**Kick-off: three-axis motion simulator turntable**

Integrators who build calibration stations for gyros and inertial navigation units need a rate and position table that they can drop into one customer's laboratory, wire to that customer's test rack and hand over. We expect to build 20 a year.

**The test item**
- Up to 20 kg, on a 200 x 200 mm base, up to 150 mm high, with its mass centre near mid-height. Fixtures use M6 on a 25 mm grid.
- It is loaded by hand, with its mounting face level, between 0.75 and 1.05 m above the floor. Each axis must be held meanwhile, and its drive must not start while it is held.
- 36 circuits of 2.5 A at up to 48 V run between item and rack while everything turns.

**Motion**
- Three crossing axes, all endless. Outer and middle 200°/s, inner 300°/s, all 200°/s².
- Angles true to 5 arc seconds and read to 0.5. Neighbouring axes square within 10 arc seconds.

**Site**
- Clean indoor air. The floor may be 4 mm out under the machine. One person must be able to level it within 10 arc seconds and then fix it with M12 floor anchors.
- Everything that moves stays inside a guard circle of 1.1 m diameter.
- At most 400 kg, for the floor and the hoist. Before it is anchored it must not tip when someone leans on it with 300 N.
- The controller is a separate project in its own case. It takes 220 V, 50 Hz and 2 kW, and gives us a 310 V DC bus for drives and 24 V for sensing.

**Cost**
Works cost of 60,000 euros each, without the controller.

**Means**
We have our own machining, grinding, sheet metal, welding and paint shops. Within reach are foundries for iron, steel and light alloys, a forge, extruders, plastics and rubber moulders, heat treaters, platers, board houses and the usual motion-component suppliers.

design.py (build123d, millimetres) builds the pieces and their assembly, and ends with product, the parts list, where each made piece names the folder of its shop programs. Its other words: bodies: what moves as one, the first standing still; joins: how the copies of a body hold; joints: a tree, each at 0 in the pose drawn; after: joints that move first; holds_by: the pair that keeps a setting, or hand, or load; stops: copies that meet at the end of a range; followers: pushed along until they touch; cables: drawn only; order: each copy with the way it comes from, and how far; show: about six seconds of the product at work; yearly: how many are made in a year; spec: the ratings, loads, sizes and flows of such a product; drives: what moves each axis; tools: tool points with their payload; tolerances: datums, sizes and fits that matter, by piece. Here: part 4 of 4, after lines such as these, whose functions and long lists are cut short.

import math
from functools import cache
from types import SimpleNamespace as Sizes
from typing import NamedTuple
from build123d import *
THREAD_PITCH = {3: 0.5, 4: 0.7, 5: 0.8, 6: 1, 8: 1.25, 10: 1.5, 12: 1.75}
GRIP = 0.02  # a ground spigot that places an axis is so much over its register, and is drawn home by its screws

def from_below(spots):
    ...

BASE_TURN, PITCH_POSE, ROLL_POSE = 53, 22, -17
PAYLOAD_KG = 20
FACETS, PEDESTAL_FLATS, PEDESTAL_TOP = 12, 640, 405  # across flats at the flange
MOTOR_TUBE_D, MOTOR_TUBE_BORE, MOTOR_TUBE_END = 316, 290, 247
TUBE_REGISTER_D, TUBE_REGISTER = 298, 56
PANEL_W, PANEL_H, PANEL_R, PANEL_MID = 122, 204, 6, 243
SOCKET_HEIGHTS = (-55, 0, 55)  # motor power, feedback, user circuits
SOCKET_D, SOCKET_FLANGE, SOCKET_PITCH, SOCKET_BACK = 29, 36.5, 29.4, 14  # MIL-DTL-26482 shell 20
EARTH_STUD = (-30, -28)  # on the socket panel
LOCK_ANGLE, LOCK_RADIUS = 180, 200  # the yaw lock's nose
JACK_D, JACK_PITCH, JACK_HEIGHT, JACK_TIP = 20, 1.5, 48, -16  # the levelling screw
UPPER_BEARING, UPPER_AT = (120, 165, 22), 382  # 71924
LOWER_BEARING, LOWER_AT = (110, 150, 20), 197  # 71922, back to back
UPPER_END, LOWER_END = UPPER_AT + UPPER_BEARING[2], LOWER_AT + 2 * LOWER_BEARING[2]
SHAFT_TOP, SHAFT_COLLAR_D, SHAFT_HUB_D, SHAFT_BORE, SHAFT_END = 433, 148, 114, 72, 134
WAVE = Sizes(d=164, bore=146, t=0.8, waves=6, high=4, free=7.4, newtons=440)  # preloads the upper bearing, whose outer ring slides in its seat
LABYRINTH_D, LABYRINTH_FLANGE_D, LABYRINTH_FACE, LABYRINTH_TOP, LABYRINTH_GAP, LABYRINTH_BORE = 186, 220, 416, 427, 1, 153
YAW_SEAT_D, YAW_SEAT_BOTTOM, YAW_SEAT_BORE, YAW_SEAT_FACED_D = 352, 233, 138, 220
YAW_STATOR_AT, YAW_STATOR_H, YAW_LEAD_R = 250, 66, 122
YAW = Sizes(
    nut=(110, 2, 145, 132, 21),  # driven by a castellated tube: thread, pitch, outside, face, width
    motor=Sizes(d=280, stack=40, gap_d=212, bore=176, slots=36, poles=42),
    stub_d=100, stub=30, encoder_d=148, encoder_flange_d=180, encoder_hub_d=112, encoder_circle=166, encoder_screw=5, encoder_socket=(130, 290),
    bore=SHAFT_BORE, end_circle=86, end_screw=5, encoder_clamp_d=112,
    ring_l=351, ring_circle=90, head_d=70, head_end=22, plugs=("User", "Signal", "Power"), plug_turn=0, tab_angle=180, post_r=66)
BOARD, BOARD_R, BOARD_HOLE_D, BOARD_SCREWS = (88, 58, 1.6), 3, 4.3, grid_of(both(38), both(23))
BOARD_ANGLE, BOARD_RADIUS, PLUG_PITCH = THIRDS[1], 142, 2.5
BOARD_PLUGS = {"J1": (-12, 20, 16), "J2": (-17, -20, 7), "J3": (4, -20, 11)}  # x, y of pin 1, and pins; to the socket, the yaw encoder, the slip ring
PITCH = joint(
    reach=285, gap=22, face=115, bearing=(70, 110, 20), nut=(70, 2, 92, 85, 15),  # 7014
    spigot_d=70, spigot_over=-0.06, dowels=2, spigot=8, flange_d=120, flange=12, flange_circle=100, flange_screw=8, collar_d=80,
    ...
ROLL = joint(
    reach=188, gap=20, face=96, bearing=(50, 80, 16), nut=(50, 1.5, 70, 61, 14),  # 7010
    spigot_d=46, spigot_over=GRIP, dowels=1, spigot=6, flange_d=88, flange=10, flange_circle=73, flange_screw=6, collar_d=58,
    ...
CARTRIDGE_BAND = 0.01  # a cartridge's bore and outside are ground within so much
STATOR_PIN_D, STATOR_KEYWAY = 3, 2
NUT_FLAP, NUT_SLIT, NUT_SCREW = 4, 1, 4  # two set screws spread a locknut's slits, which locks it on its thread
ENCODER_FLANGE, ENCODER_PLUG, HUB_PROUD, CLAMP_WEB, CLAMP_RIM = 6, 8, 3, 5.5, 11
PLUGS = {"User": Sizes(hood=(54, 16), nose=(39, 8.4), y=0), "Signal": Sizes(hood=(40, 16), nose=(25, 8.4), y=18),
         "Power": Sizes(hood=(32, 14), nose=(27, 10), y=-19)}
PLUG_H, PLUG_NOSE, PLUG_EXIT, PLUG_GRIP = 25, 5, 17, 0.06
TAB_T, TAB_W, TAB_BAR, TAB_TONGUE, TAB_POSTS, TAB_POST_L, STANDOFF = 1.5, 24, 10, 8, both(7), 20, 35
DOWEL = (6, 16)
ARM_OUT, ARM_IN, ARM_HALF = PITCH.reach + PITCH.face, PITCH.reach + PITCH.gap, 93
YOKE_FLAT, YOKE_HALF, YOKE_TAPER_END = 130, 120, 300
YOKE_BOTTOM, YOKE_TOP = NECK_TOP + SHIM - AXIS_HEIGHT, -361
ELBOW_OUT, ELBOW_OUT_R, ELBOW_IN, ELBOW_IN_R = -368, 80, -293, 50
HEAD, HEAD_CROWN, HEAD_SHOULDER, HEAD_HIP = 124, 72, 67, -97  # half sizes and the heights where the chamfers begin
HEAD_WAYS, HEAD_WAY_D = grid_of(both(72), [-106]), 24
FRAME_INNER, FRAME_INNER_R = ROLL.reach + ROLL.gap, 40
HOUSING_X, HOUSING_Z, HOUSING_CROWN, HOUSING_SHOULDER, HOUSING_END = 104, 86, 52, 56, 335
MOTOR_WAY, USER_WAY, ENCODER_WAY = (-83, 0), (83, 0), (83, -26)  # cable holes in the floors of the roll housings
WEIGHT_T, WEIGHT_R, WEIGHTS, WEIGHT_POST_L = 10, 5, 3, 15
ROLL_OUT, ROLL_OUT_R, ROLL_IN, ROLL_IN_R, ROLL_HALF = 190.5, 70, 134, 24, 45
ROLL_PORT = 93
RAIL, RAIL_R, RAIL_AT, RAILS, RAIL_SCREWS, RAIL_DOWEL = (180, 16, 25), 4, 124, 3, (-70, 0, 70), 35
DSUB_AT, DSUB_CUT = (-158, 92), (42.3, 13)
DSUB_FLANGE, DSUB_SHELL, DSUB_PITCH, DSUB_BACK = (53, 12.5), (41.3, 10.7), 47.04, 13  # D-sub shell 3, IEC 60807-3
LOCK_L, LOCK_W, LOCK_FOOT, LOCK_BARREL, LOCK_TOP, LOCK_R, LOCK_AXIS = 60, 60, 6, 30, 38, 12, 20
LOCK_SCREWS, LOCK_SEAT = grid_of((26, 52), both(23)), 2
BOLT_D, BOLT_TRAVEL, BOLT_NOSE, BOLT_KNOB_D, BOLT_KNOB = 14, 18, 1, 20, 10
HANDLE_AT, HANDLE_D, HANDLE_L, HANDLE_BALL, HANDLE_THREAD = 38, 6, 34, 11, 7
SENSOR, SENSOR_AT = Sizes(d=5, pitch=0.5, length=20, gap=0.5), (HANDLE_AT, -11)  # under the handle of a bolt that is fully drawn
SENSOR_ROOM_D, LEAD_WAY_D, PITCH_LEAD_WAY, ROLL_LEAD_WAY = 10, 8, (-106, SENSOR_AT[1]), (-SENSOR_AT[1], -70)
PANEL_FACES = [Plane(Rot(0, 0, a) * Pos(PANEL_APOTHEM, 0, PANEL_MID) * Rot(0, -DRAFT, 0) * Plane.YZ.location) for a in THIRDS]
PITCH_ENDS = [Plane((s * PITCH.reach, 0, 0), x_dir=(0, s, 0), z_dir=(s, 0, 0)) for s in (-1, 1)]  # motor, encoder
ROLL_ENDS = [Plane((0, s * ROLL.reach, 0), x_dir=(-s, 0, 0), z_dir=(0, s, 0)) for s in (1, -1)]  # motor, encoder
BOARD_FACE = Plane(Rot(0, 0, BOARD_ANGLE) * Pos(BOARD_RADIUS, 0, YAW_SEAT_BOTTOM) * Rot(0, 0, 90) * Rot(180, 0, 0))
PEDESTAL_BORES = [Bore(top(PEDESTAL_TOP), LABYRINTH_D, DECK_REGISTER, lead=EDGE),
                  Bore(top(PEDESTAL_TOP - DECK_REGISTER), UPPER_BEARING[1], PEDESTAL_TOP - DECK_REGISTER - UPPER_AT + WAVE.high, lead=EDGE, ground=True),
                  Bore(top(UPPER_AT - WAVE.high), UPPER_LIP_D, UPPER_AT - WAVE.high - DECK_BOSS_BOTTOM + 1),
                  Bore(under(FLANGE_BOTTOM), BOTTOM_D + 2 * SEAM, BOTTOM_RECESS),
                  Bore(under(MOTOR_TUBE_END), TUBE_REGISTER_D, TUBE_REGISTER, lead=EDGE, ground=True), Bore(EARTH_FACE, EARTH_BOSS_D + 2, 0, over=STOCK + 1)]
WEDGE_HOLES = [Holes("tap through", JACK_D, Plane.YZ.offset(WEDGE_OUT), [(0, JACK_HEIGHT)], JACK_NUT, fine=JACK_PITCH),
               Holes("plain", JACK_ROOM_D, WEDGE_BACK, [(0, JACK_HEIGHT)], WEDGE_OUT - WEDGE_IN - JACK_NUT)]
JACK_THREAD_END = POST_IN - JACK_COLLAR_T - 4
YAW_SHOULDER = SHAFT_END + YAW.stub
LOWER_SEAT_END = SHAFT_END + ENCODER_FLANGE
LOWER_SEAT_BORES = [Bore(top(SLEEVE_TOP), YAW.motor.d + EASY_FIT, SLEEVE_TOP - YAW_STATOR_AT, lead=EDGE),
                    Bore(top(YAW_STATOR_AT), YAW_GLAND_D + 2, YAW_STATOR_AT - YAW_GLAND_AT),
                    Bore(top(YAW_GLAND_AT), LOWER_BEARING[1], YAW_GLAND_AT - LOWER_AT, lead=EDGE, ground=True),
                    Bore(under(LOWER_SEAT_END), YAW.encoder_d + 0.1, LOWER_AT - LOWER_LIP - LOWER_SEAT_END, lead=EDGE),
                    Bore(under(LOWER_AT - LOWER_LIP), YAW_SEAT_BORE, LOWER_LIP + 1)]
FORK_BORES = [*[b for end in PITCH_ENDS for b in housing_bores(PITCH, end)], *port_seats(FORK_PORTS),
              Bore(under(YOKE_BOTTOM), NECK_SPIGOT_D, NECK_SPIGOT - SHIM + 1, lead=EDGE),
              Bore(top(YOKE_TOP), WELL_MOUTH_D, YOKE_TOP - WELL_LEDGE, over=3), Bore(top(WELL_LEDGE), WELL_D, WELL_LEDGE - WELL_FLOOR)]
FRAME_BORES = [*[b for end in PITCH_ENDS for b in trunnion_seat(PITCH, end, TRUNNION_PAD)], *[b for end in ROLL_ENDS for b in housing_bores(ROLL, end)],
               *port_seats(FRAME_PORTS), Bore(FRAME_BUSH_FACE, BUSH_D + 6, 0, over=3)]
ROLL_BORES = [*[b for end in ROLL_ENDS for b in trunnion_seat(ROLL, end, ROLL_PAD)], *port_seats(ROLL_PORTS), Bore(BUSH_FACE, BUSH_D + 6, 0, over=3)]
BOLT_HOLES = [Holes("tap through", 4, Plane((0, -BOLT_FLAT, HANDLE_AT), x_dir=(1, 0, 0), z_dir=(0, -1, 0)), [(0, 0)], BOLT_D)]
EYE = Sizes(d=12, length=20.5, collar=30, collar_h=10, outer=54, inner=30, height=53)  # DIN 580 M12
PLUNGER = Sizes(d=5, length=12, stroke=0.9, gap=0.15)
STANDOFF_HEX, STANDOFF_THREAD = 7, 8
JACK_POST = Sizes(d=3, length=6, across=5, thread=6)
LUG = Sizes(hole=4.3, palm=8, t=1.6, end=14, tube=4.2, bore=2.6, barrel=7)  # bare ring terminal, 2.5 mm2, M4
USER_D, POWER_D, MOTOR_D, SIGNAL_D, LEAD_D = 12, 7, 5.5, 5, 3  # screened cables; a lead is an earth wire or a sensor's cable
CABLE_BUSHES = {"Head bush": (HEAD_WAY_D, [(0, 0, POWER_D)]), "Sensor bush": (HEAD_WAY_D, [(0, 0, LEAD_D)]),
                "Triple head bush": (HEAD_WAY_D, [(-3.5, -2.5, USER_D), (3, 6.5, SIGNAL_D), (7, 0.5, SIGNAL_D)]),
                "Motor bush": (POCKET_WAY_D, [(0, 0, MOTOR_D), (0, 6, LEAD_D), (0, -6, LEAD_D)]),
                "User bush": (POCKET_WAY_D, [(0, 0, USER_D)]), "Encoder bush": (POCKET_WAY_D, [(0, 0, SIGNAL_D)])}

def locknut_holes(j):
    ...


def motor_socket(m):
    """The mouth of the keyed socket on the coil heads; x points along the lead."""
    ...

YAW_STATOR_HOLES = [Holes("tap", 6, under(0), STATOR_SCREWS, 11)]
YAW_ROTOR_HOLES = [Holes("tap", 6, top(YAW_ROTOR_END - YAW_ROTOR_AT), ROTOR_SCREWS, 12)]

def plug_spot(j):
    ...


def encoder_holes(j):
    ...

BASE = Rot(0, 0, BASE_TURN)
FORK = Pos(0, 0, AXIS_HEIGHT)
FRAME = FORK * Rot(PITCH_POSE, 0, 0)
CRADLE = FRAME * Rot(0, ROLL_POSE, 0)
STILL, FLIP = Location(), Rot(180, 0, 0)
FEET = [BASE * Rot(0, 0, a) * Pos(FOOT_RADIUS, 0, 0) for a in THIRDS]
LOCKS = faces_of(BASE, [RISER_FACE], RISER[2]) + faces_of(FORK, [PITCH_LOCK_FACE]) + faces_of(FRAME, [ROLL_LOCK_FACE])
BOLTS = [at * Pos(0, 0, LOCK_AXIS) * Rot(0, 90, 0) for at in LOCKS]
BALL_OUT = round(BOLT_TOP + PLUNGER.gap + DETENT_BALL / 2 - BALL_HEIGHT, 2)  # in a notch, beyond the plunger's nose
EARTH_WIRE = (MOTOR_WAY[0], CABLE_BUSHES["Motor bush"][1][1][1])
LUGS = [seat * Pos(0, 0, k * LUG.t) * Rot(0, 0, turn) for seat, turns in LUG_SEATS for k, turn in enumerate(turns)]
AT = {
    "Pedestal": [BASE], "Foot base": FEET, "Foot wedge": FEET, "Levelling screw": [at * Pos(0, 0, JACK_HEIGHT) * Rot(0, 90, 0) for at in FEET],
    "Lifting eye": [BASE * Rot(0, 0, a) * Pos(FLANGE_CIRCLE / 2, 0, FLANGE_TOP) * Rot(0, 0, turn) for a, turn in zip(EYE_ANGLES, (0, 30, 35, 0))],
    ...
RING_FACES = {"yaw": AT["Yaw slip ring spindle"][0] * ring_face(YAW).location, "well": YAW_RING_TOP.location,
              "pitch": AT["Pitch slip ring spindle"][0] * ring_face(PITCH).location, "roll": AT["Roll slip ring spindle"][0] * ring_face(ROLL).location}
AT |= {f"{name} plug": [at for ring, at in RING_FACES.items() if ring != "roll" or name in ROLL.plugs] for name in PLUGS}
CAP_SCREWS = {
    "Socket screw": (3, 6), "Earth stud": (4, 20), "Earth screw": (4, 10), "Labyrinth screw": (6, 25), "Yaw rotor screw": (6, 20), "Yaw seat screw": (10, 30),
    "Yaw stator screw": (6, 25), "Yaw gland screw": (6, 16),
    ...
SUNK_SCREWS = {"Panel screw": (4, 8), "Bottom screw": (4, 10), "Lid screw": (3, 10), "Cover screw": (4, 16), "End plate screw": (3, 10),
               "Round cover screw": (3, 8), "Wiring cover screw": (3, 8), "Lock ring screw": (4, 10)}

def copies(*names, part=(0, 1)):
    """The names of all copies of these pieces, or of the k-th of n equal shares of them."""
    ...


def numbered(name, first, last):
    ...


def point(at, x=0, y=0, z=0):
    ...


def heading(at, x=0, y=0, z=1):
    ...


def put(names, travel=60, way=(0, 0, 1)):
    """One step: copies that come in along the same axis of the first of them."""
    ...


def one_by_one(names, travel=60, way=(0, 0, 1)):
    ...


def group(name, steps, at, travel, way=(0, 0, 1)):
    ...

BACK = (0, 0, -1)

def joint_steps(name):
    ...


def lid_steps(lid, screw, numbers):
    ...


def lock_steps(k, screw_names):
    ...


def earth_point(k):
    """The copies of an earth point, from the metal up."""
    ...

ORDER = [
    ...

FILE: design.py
    put(copies("Panel screw", part=(0, 3)), 30), put(["Side panel-1"], 30), put(copies("Panel screw", part=(1, 3)), 30), put(["Side panel-2"], 30),
    put(copies("Panel screw", part=(2, 3)), 30),
    put(["Bottom cover-1"], 30), put(copies("Bottom screw"), 30), put(copies("Lifting eye"), 40),
    *[step for k in (1, 2, 3) for step in group(f"foot {k}", [*group(f"wedge {k}", [{"put": [f"Foot wedge-{k}"]}, put([f"Levelling screw-{k}"], 80)], STILL,
                                                                     80)[:1], {"put": [f"Foot base-{k}"]},
                                                              {"put": [f"@wedge {k}"], "from": [0, 0, 1], "travel": 80}], FEET[k - 1], 150, (1, 0, 0))],
    *group("pitch frame", [
        {"put": ["Pitch frame-1"]}, put(["Lock bush-2"], 30),
        *group("roll frame", [{"put": ["Roll frame-1"]}, *one_by_one(copies("Roll trunnion dowel"), 30), put(["Lock bush-1"], 30),
                              put(["Mirror ring-1"], 30), put(["Mirror cell-1"], 30), put(["Alignment mirror-1"], 30), put(copies("Mirror screw"), 30),
                              *one_by_one(copies("Trim weight", "Trim screw"), 40), *one_by_one(earth_point(4), 50),
                              put(["Payload socket-1"], 30), put(copies("Jack post"), 30), *lid_steps("Round cover", "Round cover screw", (8, 9)),
                              put(copies("Counterweight pad"), 40), put(copies("Pad screw", part=(0, 2)), 40),
                              put(copies("Mounting pad"), 40), put(copies("Pad screw", part=(1, 2)), 40), put(copies("Plate dowel"), 90),
                              *[put(copies(name, part=(k, RAILS)), 90) for k in range(RAILS) for name in ("Spacer rail", "Rail dowel")],
                              put(["Payload plate-1"], 40, BACK), put(copies("Plate screw"), 110),
                              put(["Roll catch-1"], 30), put(numbered("Catch screw", 5, 6), 100),
                              put(["Small lock ring-1"], 30), put(numbered("Lock ring screw", 5, 8), 30)], FRAME, 320),
        *one_by_one(copies("Motor bush", "User bush", "Encoder bush"), 70), *joint_steps("Roll"), *one_by_one(earth_point(3), 70),
        put(copies("Weight standoff"), 70), *one_by_one(copies("Balance weight")), put(copies("Weight screw"), 50),
        put(["Pitch catch-1"], 30), put(numbered("Catch screw", 3, 4), 100),
        put(["Large lock ring-1"], 30), put(numbered("Lock ring screw", 1, 4), 30), *lock_steps(3, copies("Lock screw", part=(1, 2))),
        *lid_steps("Wiring cover", "Wiring cover screw", [0]), *one_by_one(copies("Pitch trunnion dowel"), 30)], STILL, 420),
    *one_by_one(copies("Head bush", "Triple head bush", "Sensor bush"), 30), *joint_steps("Pitch"), *lock_steps(2, copies("Lock screw", part=(0, 2))),
    put(["Well lid-1"]), put(copies("Lid screw")), *one_by_one(copies("Pitch cover"), 90), *one_by_one(copies("Cover screw"), 30),
    *lid_steps("Roll end plate", "End plate screw", (0, 1)), *lid_steps("Round cover", "Round cover screw", range(8)),
]


def turning_parts(name):
    return copies(*[f"{name} {n}" for n in ("encoder hub", "encoder clamp", "encoder clamp screw", "slip ring capsule", "slip ring screw", "rotor", "rotor hub",
                                            "locknut", "locknut screw")])


def carried(name):
    """What turns with the frame that a trunnion joint carries."""
    return turning_parts(name) + copies(*[f"{name} {n}" for n in ("trunnion", "trunnion screw", "trunnion dowel", "bearing inner ring", "bearing balls",
                                                                  "hub screw", "rotor clamp", "clamp screw", "rotor pilot")])


def carrying(name):
    return [c for c in copies(*[n for n in AT if n.startswith(name + " ") and n not in (f"{name} frame", f"{name} catch")]) if c not in carried(name)]

BODIES = {
    "pedestal": ["Pedestal-1"],
    "fork": [*turning_parts("Yaw"), *carrying("Pitch"), *numbered("Round cover", 1, 4), *numbered("Round cover screw", 1, 16), *numbered("Catch screw", 1, 2),
             *numbered("Lock screw", 1, 4), "Lock body-2", "Detent body-2", "Lock sensor-2", *earth_point(2),
             *[c for name in PLUGS for c in numbered(f"{name} plug", 2, 3)],
             *copies("Fork", "Fork screw", "Fork dowel", "Squaring shim", "Yaw neck", "Neck screw", "Yaw shaft", "Yaw key", "Yaw rotor screw",
                     "Upper bearing inner ring", "Lower bearing inner ring", "Upper bearing balls", "Lower bearing balls", "Pressure ring",
                     "Well lid", "Lid screw", "Cover screw", "Yaw catch", "Head bush", "Triple head bush", "Sensor bush")],
    "pitch frame": [*carried("Pitch"), *carrying("Roll"), *numbered("Round cover", 5, 8), *numbered("Round cover screw", 17, 32),
                    "Large lock ring-1", *numbered("Lock ring screw", 1, 4),
                    *numbered("Catch screw", 3, 4), *numbered("Lock screw", 5, 8), "Lock body-3", "Detent body-3", "Lock sensor-3", "Lock bush-2",
                    *earth_point(3), "User plug-4",
                    *copies("Pitch frame", "End plate screw", "Weight standoff", "Balance weight", "Weight screw", "Pitch catch",
                            "Motor bush", "User bush", "Encoder bush")],
    "roll frame": [*carried("Roll"), *numbered("Round cover", 9, 10), *numbered("Round cover screw", 33, 40), *numbered("Catch screw", 5, 6), "Lock bush-1",
                   "Small lock ring-1", *numbered("Lock ring screw", 5, 8),
                   *earth_point(4),
                   *copies("Roll frame", "Mounting pad", "Counterweight pad", "Pad screw", "Payload plate", "Plate screw", "Plate dowel", "Spacer rail",
                           "Rail dowel", "Payload socket", "Jack post", "Roll catch", "Wiring cover", "Wiring cover screw",
                           "Mirror ring", "Mirror cell", "Alignment mirror", "Mirror screw", "Trim weight", "Trim screw")],
}
# The angles at which the bolts go home for loading, with the plate level and face up. Pitch and roll lock again a quarter turn from there.
LOCKED = [("yaw", "pedestal", BASE_TURN + LOCK_ANGLE - 180), ("pitch", "fork", -PITCH_POSE), ("roll", "pitch frame", 90 - ROLL_POSE)]
for k, (axis, _, _) in enumerate(LOCKED, 1):
    BODIES |= {f"{axis} bolt": [f"Lock bolt-{k}", f"Lock handle-{k}"], f"{axis} detent": [f"Detent ball-{k}"]}


def cable(body, place, d, corners, finish="black rubber"):
    """A cable along straight runs, bent to three diameters at the corners."""
    corners = [Vector(*c) for c in corners]
    runs = [(b - a).normalized() for a, b in zip(corners, corners[1:])]
    through = [(corners[0], runs[0])]
    for corner, before, after in zip(corners[1:], runs, runs[1:]):
        half, radius = math.radians(before.get_angle(after)) / 2, 3 * d
        middle = corner + (after - before).normalized() * radius * (1 / math.cos(half) - 1)
        through += [(corner - before * radius * math.tan(half), before), *[(middle, before + after)] * (half > 0.4),
                    (corner + after * radius * math.tan(half), after)]
    through.append((corners[-1], runs[-1]))
    return {"d": d, "finish": finish, "through": [[body, point(place, *p), heading(place, *way)] for p, way in through]}


def in_end(end, *corners):
    return [tuple(end.from_local_coords(c)) for c in corners]


def from_socket(k, x, y, run):
    return in_end(PANEL_FACES[0], *[(x, SOCKET_HEIGHTS[k] + y, -SOCKET_BACK - r) for r in (0, run)])


def lead(place, mouth, run=0, y=0):
    """Into a socket or lug; with a run, straight from that far out."""
    return [tuple((place.inverse() * mouth * Pos(x, y, 0)).position) for x in ((run, 0) if run else (0,))]


def to_plug(place, ring, name, way, run=0, y=0):
    """Into one end or the other (way) of a plug on a slip ring."""
    plug = PLUGS[name]
    return lead(place, RING_FACES[ring] * Pos(way * plug.hood[0] / 2, plug.y + y, PLUG_EXIT) * Rot(0, 0, 90 - 90 * way), run)


def to_lug(place, k, run=0):
    return lead(place, LUGS[k] * Pos(LUG.end, 0, LUG.tube / 2), run)


def to_sensor(place, k, run):
    return lead(place, AT["Lock sensor"][k] * Pos(0, 0, -SENSOR.length) * Rot(0, 90, 0), run)


def to_encoder(j, end, spot, level):
    return in_end(end, (*spot, level), (*plug_spot(j), level), (*plug_spot(j), j.end + ENCODER_PLUG))


def in_bush(name, k, way):
    x, y, _ = CABLE_BUSHES[name][1][k]
    return way[0] + x, way[1] + y


def up_the_arm(side, plug, y, spot, inward=0):
    """From a plug in the well through an arm to a spot in a cable hole of its head."""
    start, rise = to_plug(FORK, "well", plug, side, y=y)[0], side * ((ARM_IN + ARM_OUT) / 2 - inward)
    return [start, (side * YOKE_FLAT, *start[1:]), (rise, (start[1] + side * spot[0]) / 2, (ELBOW_IN + ELBOW_OUT) / 2), (rise, side * spot[0], spot[1])]


def round_the_frame(side, y, z, spot):
    """From the pitch slip ring through the hollow frame to a spot in a cable hole of a roll housing."""
    lane = FRAME_INNER + 22
    return [(PITCH.reach + PITCH.end + CLAMP_RIM - PITCH.ring_l, y, z), (lane, y, z), (lane, side * lane, spot[1]), (abs(spot[0]), side * lane, spot[1])]


def board_plug(name, level):
    """From the middle of one of the board's plugs down to that level."""
    x, y, pins = BOARD_PLUGS[name]
    spot = BOARD_FACE.from_local_coords((x + (pins - 1) * PLUG_PITCH / 2, y, STANDOFF + BOARD[2]))
    return [tuple(spot), (spot.X, spot.Y, level)]


def over_hole(end, spot, points):
    """Up through a cable hole to the level of these points, and on along them."""
    return [*in_end(end, (*spot, end.to_local_coords(Vector(points[0])).Z)), *points]


LOW = SHAFT_END - YAW.head_end - PLUG_EXIT
YAW_PLUG = from_below([plug_spot(YAW)])[0]
HEAD_USER, HEAD_ENCODER, HEAD_SIGNAL = (in_bush("Triple head bush", k, HEAD_WAYS[1]) for k in range(3))
ROLL_LEAD = in_bush("Motor bush", 2, MOTOR_WAY)
ROLL_RING_Y, ROLL_LANE = ROLL.ring_l - CLAMP_RIM - ROLL.end - ROLL.reach, -153
SENSOR_TAIL = SENSOR.length + SENSOR.gap + HANDLE_D / 2 - LOCK_AXIS  # below a lock's seat
POWER, SIGNAL, USER, EARTH = "orange rubber", "violet rubber", "grey rubber", "yellow rubber"
CABLES = [
    cable("pedestal", BASE, 8, [from_socket(0, 0, 6, 0)[0], (YAW_LEAD_R, 0, PANEL_MID + SOCKET_HEIGHTS[0] + 3), (YAW_LEAD_R, 0, YAW_SEAT_BOTTOM)], POWER),
    cable("pedestal", BASE, 9, [*from_socket(0, 0, -5, 62), (225, -16.5, LOW), *to_plug(BASE, "yaw", "Power", -1, y=2.5)], POWER),
    cable("pedestal", BASE, LEAD_D, [*from_socket(0, -9, 0, 14), *in_end(PANEL_FACES[0], (EARTH_STUD[0], SOCKET_HEIGHTS[0], -SOCKET_BACK - 14)),
                                     *to_lug(BASE, 0, EARTH_STUD[1] - LUG.end - SOCKET_HEIGHTS[0])], EARTH),
    cable("pedestal", BASE, LEAD_D, [*to_lug(BASE, 1, 12)[::-1], (270, -60, 235), *to_lug(BASE, 2, 40)], EARTH),
    cable("pedestal", BASE, LEAD_D, [*to_lug(BASE, 3, 30)[::-1], *to_plug(BASE, "yaw", "Power", -1, 60, -4.5)], EARTH),
    cable("pedestal", BASE, 7, [*from_socket(1, 6, 0, 36), (215, 120, 140), *board_plug("J1", 140)[::-1]], SIGNAL),
    cable("pedestal", BASE, SIGNAL_D, [*board_plug("J2", LOW + 10), (*YAW_PLUG, LOW + 10), (*YAW_PLUG, SHAFT_END - ENCODER_PLUG)], SIGNAL),
    cable("pedestal", BASE, 6, [*board_plug("J3", LOW), *to_plug(BASE, "yaw", "Signal", 1, 50)], SIGNAL),
    cable("pedestal", BASE, 4, [*from_socket(1, -4, -5, 50), (240, 60, LOW), *to_plug(BASE, "yaw", "Signal", -1, 50)]),
    cable("pedestal", BASE, LEAD_D, [*from_socket(1, -6, 5, 30), (120, -210, 300), (-120, -210, 300), *to_sensor(BASE, 0, 120)]),
    cable("pedestal", BASE, USER_D, [*from_socket(2, 0, 0, 95), (205, 30, LOW), *to_plug(BASE, "yaw", "User", -1, 60)], USER),
    cable("fork", FORK, LEAD_D, [*to_plug(FORK, "well", "Power", 1, 24, -4.5)[::-1], *to_lug(FORK, 4, 14)], EARTH),
    cable("fork", FORK, POWER_D, [*up_the_arm(-1, "Power", 0, HEAD_WAYS[1]),
                                  *over_hole(PITCH_ENDS[0], HEAD_WAYS[1], lead(FORK, AT["Pitch windings"][0] * motor_socket(PITCH.motor)))], POWER),
    cable("fork", FORK, LEAD_D, [*up_the_arm(-1, "Signal", 0, HEAD_WAYS[0]), *in_end(PITCH_ENDS[0], (*HEAD_WAYS[0], 145), (*PITCH_LEAD_WAY, 145)),
                                 *to_sensor(FORK, 1, HEAD - LOCK_SEAT - SENSOR_TAIL + PITCH_LEAD_WAY[0])]),
    cable("fork", FORK, POWER_D, [*up_the_arm(1, "Power", 2, HEAD_WAYS[0]),
                                  *over_hole(PITCH_ENDS[1], HEAD_WAYS[0], to_plug(FORK, "pitch", "Power", 1, 32))], POWER),
    cable("fork", FORK, USER_D, [*up_the_arm(1, "User", 0, HEAD_USER), *over_hole(PITCH_ENDS[1], HEAD_USER, to_plug(FORK, "pitch", "User", 1))], USER),
    cable("fork", FORK, SIGNAL_D, [*up_the_arm(1, "Signal", -4, HEAD_ENCODER, 20), *to_encoder(PITCH, PITCH_ENDS[1], HEAD_ENCODER, 145)], SIGNAL),
    cable("fork", FORK, SIGNAL_D, [*up_the_arm(1, "Signal", 4, HEAD_SIGNAL, 10),
                                   *over_hole(PITCH_ENDS[1], HEAD_SIGNAL, to_plug(FORK, "pitch", "Signal", 1, 20))], SIGNAL),
    cable("pitch frame", FRAME, MOTOR_D, [*round_the_frame(1, 10, 0, MOTOR_WAY),
                                          *over_hole(ROLL_ENDS[0], MOTOR_WAY, lead(FRAME, AT["Roll windings"][0] * motor_socket(ROLL.motor)))], POWER),
    cable("pitch frame", FRAME, LEAD_D, [*round_the_frame(1, 10, 6, EARTH_WIRE), *over_hole(ROLL_ENDS[0], EARTH_WIRE, to_lug(FRAME, 5))], EARTH),
    cable("pitch frame", FRAME, LEAD_D, [*round_the_frame(1, 10, -6, ROLL_LEAD),
                                         *in_end(ROLL_ENDS[0], *[(*p, 116) for p in (ROLL_LEAD, (ROLL_LEAD[0], -42), (-40, ROLL_LEAD_WAY[1]), ROLL_LEAD_WAY)]),
                                         *to_sensor(FRAME, 2, HOUSING_Z - LOCK_SEAT - SENSOR_TAIL + ROLL_LEAD_WAY[1])]),
    cable("pitch frame", FRAME, SIGNAL_D, [*round_the_frame(-1, -5, -12, ENCODER_WAY), *to_encoder(ROLL, ROLL_ENDS[1], ENCODER_WAY, 126)], SIGNAL),
    cable("pitch frame", FRAME, USER_D, [*round_the_frame(-1, -7, 0, USER_WAY), *over_hole(ROLL_ENDS[1], USER_WAY, to_plug(FRAME, "roll", "User", -1))], USER),
    cable("roll frame", CRADLE, USER_D, [(0, ROLL_RING_Y, 2), (0, ROLL_LANE, 2), (-10, *DSUB_AT), (ROLL_HALF - DSUB_BACK, *DSUB_AT)], USER),
    cable("roll frame", CRADLE, LEAD_D, [(0, ROLL_RING_Y, -7), *to_lug(CRADLE, 6, ROLL_PORT - LUG.end - 7)], EARTH),
]


def tapped(*groups):
    return [{"male": False, "d": h.size, "pitch": h.fine or THREAD_PITCH[h.size], "from": point(h.face.location, x, y),
             "to": point(h.face.location, x, y, -h.depth)} for h in groups for x, y in h.spots]


def thread(male, d, pitch, start, end):
    return [{"male": male, "d": d, "pitch": pitch, "from": [0, 0, start], "to": [0, 0, end]}]


def made(name, material, finish, **more):
    return {name: {"folder": name.lower().replace(" ", "_"), "material": material, "finish": finish, **more}}


def bought(name, what, material, finish, grams, **more):
    return {name: {"bought": what, "material": material, "finish": finish, "grams": grams, **more}}


def bought_bearing(name, code, size, grams, paired=True):
    """A pair's rings are clamped back to back with no spacer, so its preload is the one that is ground into them."""
    what = f"angular contact ball bearing {code} P4, {size[0]} x {size[1]} x {size[2]}, greased" + ", one of a matched DB pair with light preload" * paired
    return (bought(f"{name} outer ring", what, "bearing steel", "ground steel", round(0.42 * grams))
            | bought(f"{name} balls", what, "steel balls in a brass cage", "brass", round(0.2 * grams))
            | bought(f"{name} inner ring", what, "bearing steel", "ground steel", round(0.38 * grams)))


def axis_units(name, j, torque, amps, motor_grams, bits, encoder_grams, ways, ring_grams, nut_grams, stator_more={}, rotor_more={}):
    motor = f"frameless torque motor {j.motor.d} x {j.motor.stack}, bore {j.motor.bore}, {torque} N m, 310 V {amps} A, with thermistor and keyed socket"
    encoder = f"hollow shaft absolute optical encoder {bits} bit, bore {j.stub_d}, own bearings and stator coupling, 5 V"
    power = f"{ways[0]} power circuits of 10 A 500 V behind an earthed barrier, " * bool(ways[0])
    ring = f"capsule slip ring, {power}{ways[1]} screened gold circuits of 3 A 60 V, {j.bore - 2} x {j.ring_l}, keyed sockets"
    return (bought(f"{name} stator", motor, "laminated silicon steel", "steel", motor_grams[0], **stator_more)
            | bought(f"{name} windings", motor, "copper, potted", "copper", motor_grams[1])
            | bought(f"{name} rotor", motor, "steel ring with neodymium magnets", "nickel", motor_grams[2], **rotor_more)
            | bought(f"{name} encoder case", encoder, "aluminium", "black anodised aluminium", encoder_grams[0], threads=tapped(encoder_holes(j)[1]))
            | bought(f"{name} encoder hub", encoder, "stainless steel", "ground steel", encoder_grams[1])
            | bought(f"{name} slip ring capsule", ring, "aluminium", "aluminium", ring_grams[0])
            | bought(f"{name} slip ring spindle", ring, "aluminium", "gold", ring_grams[1])
            | bought(f"{name} locknut", f"slit precision locknut M{j.nut[0]}x{j.nut[1]}, {j.nut[2]} x {j.nut[4]}, for two axial set screws", "steel",
                     "blackened steel", nut_grams, threads=thread(False, *j.nut[:2], 0, j.nut[4]) + tapped(locknut_holes(j)))
            | {f"{name} locknut screw": {"bought": f"ISO4026 M{NUT_SCREW}x{NUT_FLAP + NUT_SLIT}"}}
            | made(f"{name} encoder clamp", "steel C45", "blackened steel")
            | standoff(f"{name} tab post", TAB_POST_L) | made(f"{name} tab", "stainless steel 304", "stainless steel"))


def standoff(name, length=STANDOFF):
    return bought(name, f"male-female hexagon standoff M4 x {length} + {STANDOFF_THREAD}, {STANDOFF_HEX} across flats, steel", "steel", "nickel", length // 3,
                  threads=thread(True, 4, 0.7, -STANDOFF_THREAD, 0) + thread(False, 4, 0.7, length - STANDOFF_THREAD, length))


def joint_pieces(name, j):
    pieces = made(f"{name} trunnion", "alloy steel 42CrMo4", "ground steel", threads=thread(True, *j.nut[:2], j.pair_end + 1, j.shoulder))
    pieces |= made(f"{name} spacer", "steel C45", "ground steel") | {f"{name} stator pin": {"bought": f"ISO2338 {STATOR_PIN_D}x{j.stator_pin}"}}
    for part in ("cartridge", "gland"):
        pieces |= made(f"{name} {part}", "steel C45", "blackened steel")
    for part in ("motor seat", "encoder seat", "rotor hub", "rotor clamp", "rotor pilot", "stator clamp"):
        pieces |= made(f"{name} {part}", "aluminium 6061-T6", "aluminium")
    return pieces


GREY, BLUE, BLACK = "#c2c5c2 paint", "#3f6788 paint", "#1d1e20 anodised"
CAST, BAR, SHEET_ALLOY = "aluminium A356", "aluminium 6061-T6", "aluminium 5052-H32"  # the fork and the frames are heat-treated to T6 before they are machined
PLUNGER_NAME = "sprung ball detent screw M5, 12 long, 6 to 12 N"
PIECES = {
    **made("Pedestal", "cast iron", GREY), **made("Foot base", "cast iron", BLUE), **made("Foot wedge", "cast iron", BLUE, threads=tapped(WEDGE_HOLES[0])),
    **made("Levelling screw", "steel C45", "blackened steel", threads=thread(True, JACK_D, JACK_PITCH, JACK_TIP, JACK_THREAD_END)),
    **made("Socket panel", SHEET_ALLOY, GREY), **made("Side panel", SHEET_ALLOY, GREY), **made("Bottom cover", SHEET_ALLOY, GREY),
    **made("Yaw shaft", "alloy steel 42CrMo4", "ground steel", threads=thread(True, *YAW.nut[:2], YAW_SHOULDER, LOWER_AT - 3)),
    **made("Yaw neck", "stainless steel 304", "polished stainless steel"),
    **made("Lower bearing seat", "cast iron", GREY), **made("Yaw gland", "steel C45", "blackened steel"),
    **made("Labyrinth ring", BAR, "aluminium"), **made("Squaring shim", "stainless steel 304", "stainless steel"),
    **made("Yaw rotor hub", "steel C45", "blackened steel"),
    **made("Pressure ring", "steel C45", "blackened steel"),
    **made("Fork", CAST, GREY), **made("Pitch cover", CAST, GREY), **made("Well lid", SHEET_ALLOY, "aluminium"), **made("Round cover", SHEET_ALLOY, GREY),
    **made("Pitch frame", CAST, GREY), **made("Roll end plate", SHEET_ALLOY, GREY), **made("Balance weight", "mild steel S235", "zinc steel"),
    **made("Roll frame", CAST, GREY), **made("Mounting pad", BAR, BLACK), **made("Payload plate", BAR, "#8f9c97 anodised"),
    **made("Counterweight pad", "mild steel S235", "blackened steel"), **made("Spacer rail", BAR, "#8f9c97 anodised"), **made("Wiring cover", SHEET_ALLOY, GREY),
    **made("Mirror cell", BAR, BLACK), **made("Trim weight", "mild steel S235", "zinc steel"), **made("Encoder board", "FR4", "green plastic"),
    **joint_pieces("Pitch", PITCH), **joint_pieces("Roll", ROLL), **made("Roll encoder seat", "steel C45", "blackened steel"),  # of steel, to offset the roll motor
    **made("Lock body", BAR, "aluminium"), **made("Lock bolt", "stainless steel 420", "stainless steel", threads=tapped(*BOLT_HOLES)),
    **made("Lock handle", "alloy steel 42CrMo4", "nickel", threads=thread(True, 4, 0.7, -HANDLE_THREAD, -1.5)),
    **made("Lock riser", BAR, BLACK), **made("Yaw catch", BAR, "aluminium"), **made("Pitch catch", BAR, "aluminium"),
    **made("Roll catch", BAR, "aluminium"), **made("Lock bush", "stainless steel 303", "stainless steel"),
    **made("Large lock ring", "mild steel S235", "zinc steel"), **made("Small lock ring", SHEET_ALLOY, "aluminium"),
    **axis_units("Yaw", YAW, 60, 5, (7800, 2100, 3400), 26, (1500, 450), (12, 60), (2000, 750), 1050, {"threads": tapped(*YAW_STATOR_HOLES)},
                 {"threads": tapped(*YAW_ROTOR_HOLES)}),
    **axis_units("Pitch", PITCH, 20, 3, (2700, 900, 1500), 26, (750, 260), (7, 54), (330, 250), 290),
    **axis_units("Roll", ROLL, 8.2, 2.3, (1100, 370, 680), 23, (340, 110), (0, 44), (130, 70), 180),
    **bought_bearing("Upper bearing", "71924 AC", UPPER_BEARING, 1150, paired=False), **bought_bearing("Lower bearing", "71922 AC", LOWER_BEARING, 850),
    **bought_bearing("Pitch bearing", "7014 AC", PITCH.bearing, 600), **bought_bearing("Roll bearing", "7010 AC", ROLL.bearing, 250),
    **bought("Lifting eye", "eye bolt DIN580 M12, 340 kg, steel C15E, zinc-plated", "forged steel C15E", "zinc steel", 163,
             threads=thread(True, 12, 1.75, -EYE.length, 0)),
    **bought("Yaw key", "parallel key DIN6885 A 10 x 8 x 50, steel C45", "steel C45", "bright steel", 30),
    **bought("Preload spring", f"wave spring washer for bearing 71924, {WAVE.d} x {WAVE.bore} x {WAVE.t}, {WAVE.free} free, {WAVE.newtons} N at {WAVE.high}",
             "spring steel", "bright steel", 28),
    **bought("Power socket", "circular flange socket MIL-DTL-26482 20-16, keyed, 16 pins, 500 V 13 A", "aluminium", "nickel", 45),
    **bought("Feedback socket", "circular flange socket MIL-DTL-26482 20-27, keyed, 27 pins of 7.5 A", "aluminium", "nickel", 45),
    **bought("User socket", "circular flange socket MIL-DTL-26482 20-41, keyed, 41 pins of 7.5 A", "aluminium", "nickel", 45),
    **bought("Earth lug", "bare ring terminal 2.5 mm2, M4", "copper, tinned", "tin", 1.2),
    **bought("Earth washer", "serrated lock washer DIN6798 A 4.3", "spring steel", "zinc steel", 0.14),
    **{name: {"bought": f"slit rubber cable bush for a hole of {hole}, cables of {' and '.join(f'{d:g}' for _, _, d in cables)}", "material": "rubber CR",
              "finish": "black rubber"}
       for name, (hole, cables) in CABLE_BUSHES.items()},
    **bought("Jack post", "D-sub jack post M3, 6 + 6, 5 across flats, brass", "brass", "nickel", 1.1,
             threads=thread(True, JACK_POST.d, 0.5, -JACK_POST.thread, 0) + thread(False, JACK_POST.d, 0.5, 2, JACK_POST.length)),
    **bought("Payload socket", "D-sub socket, shell 3, 44 contacts of 3 A", "steel", "blackened steel", 14),
    **bought("User plug", "latching right-angle D-sub plug, shell 3, 44 crimp contacts of 3 A, screened hood", "ABS, metallised", "nickel", 35),
    **bought("Signal plug", "latching right-angle D-sub plug, shell 2, 26 crimp contacts of 3 A, screened hood", "ABS, metallised", "nickel", 25),
    **bought("Power plug", "latching right-angle plug, keyed, 12 crimp contacts of 9 A 600 V", "PA6", "black plastic", 15),
    **bought("Lock sensor", f"inductive proximity sensor M{SENSOR.d}x{SENSOR.pitch}, {SENSOR.length} long, flush, range 1.5, 24 V, normally open",
             "stainless steel", "stainless steel", 3, threads=thread(True, SENSOR.d, SENSOR.pitch, -SENSOR.length, 0)),
    **bought("Detent body", PLUNGER_NAME, "mild steel", "blackened steel", 1.4, threads=thread(True, PLUNGER.d, 0.8, -PLUNGER.length, 0)),
    **bought("Detent ball", PLUNGER_NAME, "hardened steel", "hardened steel", 0.11),
    **bought("Alignment mirror", "plane front-surface mirror 25 x 6", "glass", "chrome", 7),
    **bought("Mirror ring", "O-ring 27 x 3, NBR 70", "rubber NBR", "black rubber", 0.8),
    **standoff("Weight standoff", WEIGHT_POST_L), **standoff("Board standoff"), **standoff("Earth standoff"), "Earth nut": {"bought": "ISO4032 M4"},
    **{name: {"bought": f"ISO2338 {DOWEL[0]}x{DOWEL[1]}"} for name in AT if name.endswith("dowel")},
    **{name: {"bought": f"ISO4762 M{d}x{length}"} for name, (d, length) in CAP_SCREWS.items()},
    **{name: {"bought": f"ISO10642 M{d}x{length}", "finish": "stainless steel"} for name, (d, length) in SUNK_SCREWS.items()},
}
JOINS = [
    *[join for k in (1, 2, 3) for join in (["Pedestal-1", f"Foot wedge-{k}", "rests"], [f"Foot wedge-{k}", f"Foot base-{k}", "rests"])],
    ["Alignment mirror-1", "Mirror cell-1", "glue"], ["Fork dowel-1", "Yaw neck-1", "press"], ["Lock bush-1", "Roll frame-1", "press"],
    *[[c, "Roll frame-1", "press"] for c in copies("Plate dowel", "Roll trunnion dowel", "Roll trunnion")],
    *[[c, "Pitch frame-1", "press"] for c in [*copies("Pitch trunnion dowel", "Motor bush", "User bush", "Encoder bush", "Roll cartridge"), "Lock bush-2"]],
    *[[c, "Fork-1", "press"] for c in copies("Head bush", "Triple head bush", "Sensor bush", "Pitch cartridge")],
    *[[dowel, rail, "press"] for dowel, rail in zip(copies("Rail dowel"), copies("Spacer rail"))],
    ["Lower bearing seat-1", "Pedestal-1", "press"], ["Yaw rotor hub-1", "Yaw shaft-1", "press"],
    *[join for name in ("Pitch", "Roll") for join in ([f"{name} stator pin-1", f"{name} motor seat-1", "press"],
                                                      [f"{name} rotor pilot-1", f"{name} rotor hub-1", "press"],
                                                      [f"{name} rotor-1", f"{name} rotor hub-1", "glue"])],
    *[[plug, socket, "press"] for name in PLUGS for plug, socket in zip(copies(f"{name} plug"), copies(
        "Yaw slip ring spindle", "Yaw slip ring capsule", "Pitch slip ring spindle", "Roll slip ring spindle"))],
]


def register(b, in_line):
    """A bore that locates a spigot."""
    return {"at": point(b.face.location, z=-b.depth / 2), "d": b.d, "size": "H6" if b.ground else "H7", "position": in_line if b.ground else 0.12}


def held_to(seat, bores, in_line, faces=()):
    """in_line: the position band of the ground bores. faces: those that place an encoder along its axis."""
    registers = [register(b, in_line) for b in bores]
    return {"general": "ISO 2768-mK", "datums": [seat, registers[0]["at"]], "features": [*registers, *[{"at": at, "place": 0.06} for at in faces]]}


def housing_faces(j, ends):
    return [point(end.location, 0, -d / 2 - 2, z) for end in ends for d, z in ((j.cartridge_d, j.step), (j.seat_d, j.face))]


def lengths(*spots):
    """A turned piece whose faces at these radii and heights are held to the first."""
    (r, z), *others = spots
    return {"general": "ISO 2768-fH", "datums": [[0, r, z]], "features": [{"at": [0, r, z], "place": 0.03} for r, z in others]}


def cartridge_bands(j):
    bands = lengths((j.cartridge_d / 2 + 2, j.step), (j.bearing[1] / 2 - 2, j.pair - j.spacer))
    bands["features"] += [{"at": [0, j.cartridge_bore / 2, j.step], "size": [0, CARTRIDGE_BAND]},
                          {"at": [0, (j.cartridge_d + GRIP) / 2, j.pair], "size": [-CARTRIDGE_BAND, 0]}]
    return bands


TUBE_FACE = [TUBE_REGISTER_D / 2 + 5, 0, MOTOR_TUBE_END]  # where the lower bearing seat meets the pedestal
# The fork's band leaves 9 arc seconds for the squaring shim to take out; the pitch frame's leaves 20, and the pitch trunnions' play sets 22.
TOLERANCES = {
    "Pedestal": held_to([0, LABYRINTH_FLANGE_D / 2, PEDESTAL_TOP], [b for b in PEDESTAL_BORES if b.ground], 0.015, [TUBE_FACE]),
    "Lower bearing seat": held_to(TUBE_FACE, [LOWER_SEAT_BORES[2], LOWER_SEAT_BORES[0]], 0.01,
                                  [[0, YAW_SEAT_BORE / 2 + 2, LOWER_AT], [0, YAW.encoder_circle / 2, LOWER_SEAT_END]]),
    "Yaw shaft": lengths((UPPER_BEARING[0] / 2 + 3, UPPER_END), (YAW.stub_d / 2 + 2, YAW_SHOULDER), (SHAFT_COLLAR_D / 2 - 3, SHAFT_TOP)),
    "Fork": held_to([YOKE_FLAT - 30, 0, YOKE_BOTTOM], [FORK_BORES[-3], *FORK_BORES[:4]], 0.03, housing_faces(PITCH, PITCH_ENDS)),
    "Pitch frame": held_to([PITCH.reach, PITCH.spigot_d / 2 + 5, 0], [FRAME_BORES[3], FRAME_BORES[1], *FRAME_BORES[4:8]], 0.025,
                           [[-PITCH.reach, PITCH.spigot_d / 2 + 5, 0], *housing_faces(ROLL, ROLL_ENDS)]),
    "Roll frame": held_to([ROLL.spigot_d / 2 + 5, ROLL.reach, 0], [ROLL_BORES[1], ROLL_BORES[3]], 0.02, [[ROLL.spigot_d / 2 + 5, -ROLL.reach, 0]]),
    **{f"{name} {piece}": lengths(*spots) for name, j in (("Pitch", PITCH), ("Roll", ROLL)) for piece, spots in (
        ("trunnion", [(j.spigot_d / 2 + 3, 0), (j.collar_d / 2 - 2, j.pair), (j.stub_d / 2 + 1, j.shoulder)]),
        ("encoder seat", [(j.seat_d / 2 + 2, j.face), (j.encoder_d / 2 + 2, j.end - ENCODER_FLANGE)]))},
    "Pitch cartridge": cartridge_bands(PITCH), "Roll cartridge": cartridge_bands(ROLL),
    "together": [["Yaw neck", "Fork"], ["Pitch trunnion", "Pitch frame"], ["Roll trunnion", "Roll frame"], ["Payload plate", "Roll frame"]],
}
CENTRE, TOOL_POINT = point(FORK), point(CRADLE, RAIL[2] / 2)
product = {
    "name": "Three-axis motion simulator turntable",
    "yearly": 20,
    "pieces": PIECES,
    "bodies": BODIES,
    "joins": JOINS,
    # Two settings of installation are no joints here: each levelling screw draws its wedge 17 out or pushes it 38 in, which is 4.8 in height,
    # and three screws tilt the mirror
    "joints": [
        {"name": "yaw", "type": "hinge", "on": "pedestal", "moves": "fork", "at": point(STILL, z=UPPER_AT), "axis": [0, 0, 1]},
        {"name": "pitch", "type": "hinge", "on": "fork", "moves": "pitch frame", "at": CENTRE, "axis": [1, 0, 0]},
        {"name": "roll", "type": "hinge", "on": "pitch frame", "moves": "roll frame", "at": CENTRE, "axis": heading(FRAME, 0, 1, 0)},
        # A drive is enabled only while its lock's sensor sees the bolt fully drawn, so no axis runs against a bolt that stands beside its hole.
        *[{"name": f"{axis} lock", "type": "slide", "on": body, "moves": f"{axis} bolt", "at": point(BOLTS[k]), "axis": heading(BOLTS[k], *BACK),
           "range": [0, BOLT_TRAVEL], "after": {axis: angle},
           "holds_by": [f"Detent ball-{k + 1}", f"Lock bolt-{k + 1}"]} for k, (axis, body, angle) in enumerate(LOCKED)],
        *[{"name": f"{axis} detent", "type": "slide", "on": body, "moves": f"{axis} detent", "at": point(AT["Detent ball"][k]), "axis": heading(LOCKS[k]),
           "range": [round(BALL_OUT - PLUNGER.stroke, 2), BALL_OUT]} for k, (axis, body, _) in enumerate(LOCKED)],
    ],
    "stops": [{"joint": f"{axis} lock", "at": end, "between": [f"Lock handle-{k}", f"Lock body-{k}"]} for k, (axis, _, _) in enumerate(LOCKED, 1)
              for end in (0, BOLT_TRAVEL)],
    "followers": [{"joint": f"{axis} detent", "between": [f"Detent ball-{k}", f"Lock bolt-{k}"], "toward": -1} for k, (axis, _, _) in enumerate(LOCKED, 1)],
    "drives": [{"joint": "yaw", "by": ["Yaw stator-1", "Yaw rotor-1"], "rated": 60, "peak": 150, "speed": 200, "brake": False},
               {"joint": "pitch", "by": ["Pitch stator-1", "Pitch rotor-1"], "rated": 20, "peak": 50, "speed": 200, "brake": False},
               {"joint": "roll", "by": ["Roll stator-1", "Roll rotor-1"], "rated": 8.2, "peak": 23, "speed": 300, "brake": False}],
    # The tool point is the item's centre of mass, as far from the axes' crossing as the rails' steps can leave it: here 62.5 above the plate.
    "tools": [{"on": "Payload plate-1", "at": TOOL_POINT, "payload_kg": PAYLOAD_KG}],
    # Supply rails, all from the separate controller (220 V 50 Hz, 2 kW), which holds the mains switch, the fuses and the guard's interlock input. Its stop button
    # brakes the axes electrically; then, as on a trip or a mains failure, a contactor cuts the 310 V bus and shorts the windings, which damps the balanced frames:
    #   310 V DC bus, three servo drives -> power socket: yaw motor 5 A (12.5 A peak) direct; pitch motor 3 A (7.5 A peak) through the yaw slip ring;
    #     roll motor 2.3 A (6.5 A peak) through the yaw and pitch slip rings; one 10 A ring a phase, in the rings' power sections and on plugs of their own.
    #     The thermistor pairs run in the motor cables to the drives' temperature inputs.
    #   Earth: the power socket's pin, and a fixed lead on the stud's outer end -> panel stud -> pedestal screw -> two 10 A rings of the yaw slip ring -> fork ->
    #     two of the pitch slip ring -> pitch frame -> three rings of the roll slip ring -> roll frame, which carries no 310 V. The stators are clamped on bare metal.
    #   24 V 0.5 A -> feedback socket -> encoder board, which gives 5 V 1 A: yaw encoder direct; pitch encoder through the yaw slip ring; roll encoder through
    #     the yaw and pitch slip rings. Their clock and data pairs and their screens pass through the board to the drives' feedback inputs.
    #   24 V -> feedback socket -> the three lock sensors, yaw direct, pitch and roll beside their encoders' lines -> the drives' enable inputs.
    #   User circuits, 40 of 3 A at 60 V, fused at the user's supply -> user socket: screened ETFE cores of 0.5 mm2 through all three slip rings to the payload socket.
    #   Rings in use: yaw 12 of 12 power and 56 of 60 signal, pitch 7 of 7 and 51 of 54, roll 44 of 44.
    # The plugs on the motors, the encoders and the board, the ties and the slack are not drawn
    "cables": CABLES,
    "tolerances": TOLERANCES,
    "order": ORDER,
    "show": [{"move": {axis: angle for axis, _, angle in LOCKED}, "seconds": 1},
             *[{"move": {f"{axis} lock": travel for axis, _, _ in LOCKED}, "seconds": 0.4} for travel in (BOLT_TRAVEL, 0)],
             {"move": {"yaw": -30, "pitch": 40, "roll": 250}, "seconds": 1.2}, {"move": {"yaw": 360, "pitch": 360, "roll": 720}, "seconds": 3.5}],
    "spec": {"grams": 342000, "volts": 220, "watts": 2000, "loads": [{"on": "Payload plate-1", "newtons": 10 * PAYLOAD_KG, "way": [0, 0, -1],
                                                                      "at": TOOL_POINT}]},
}
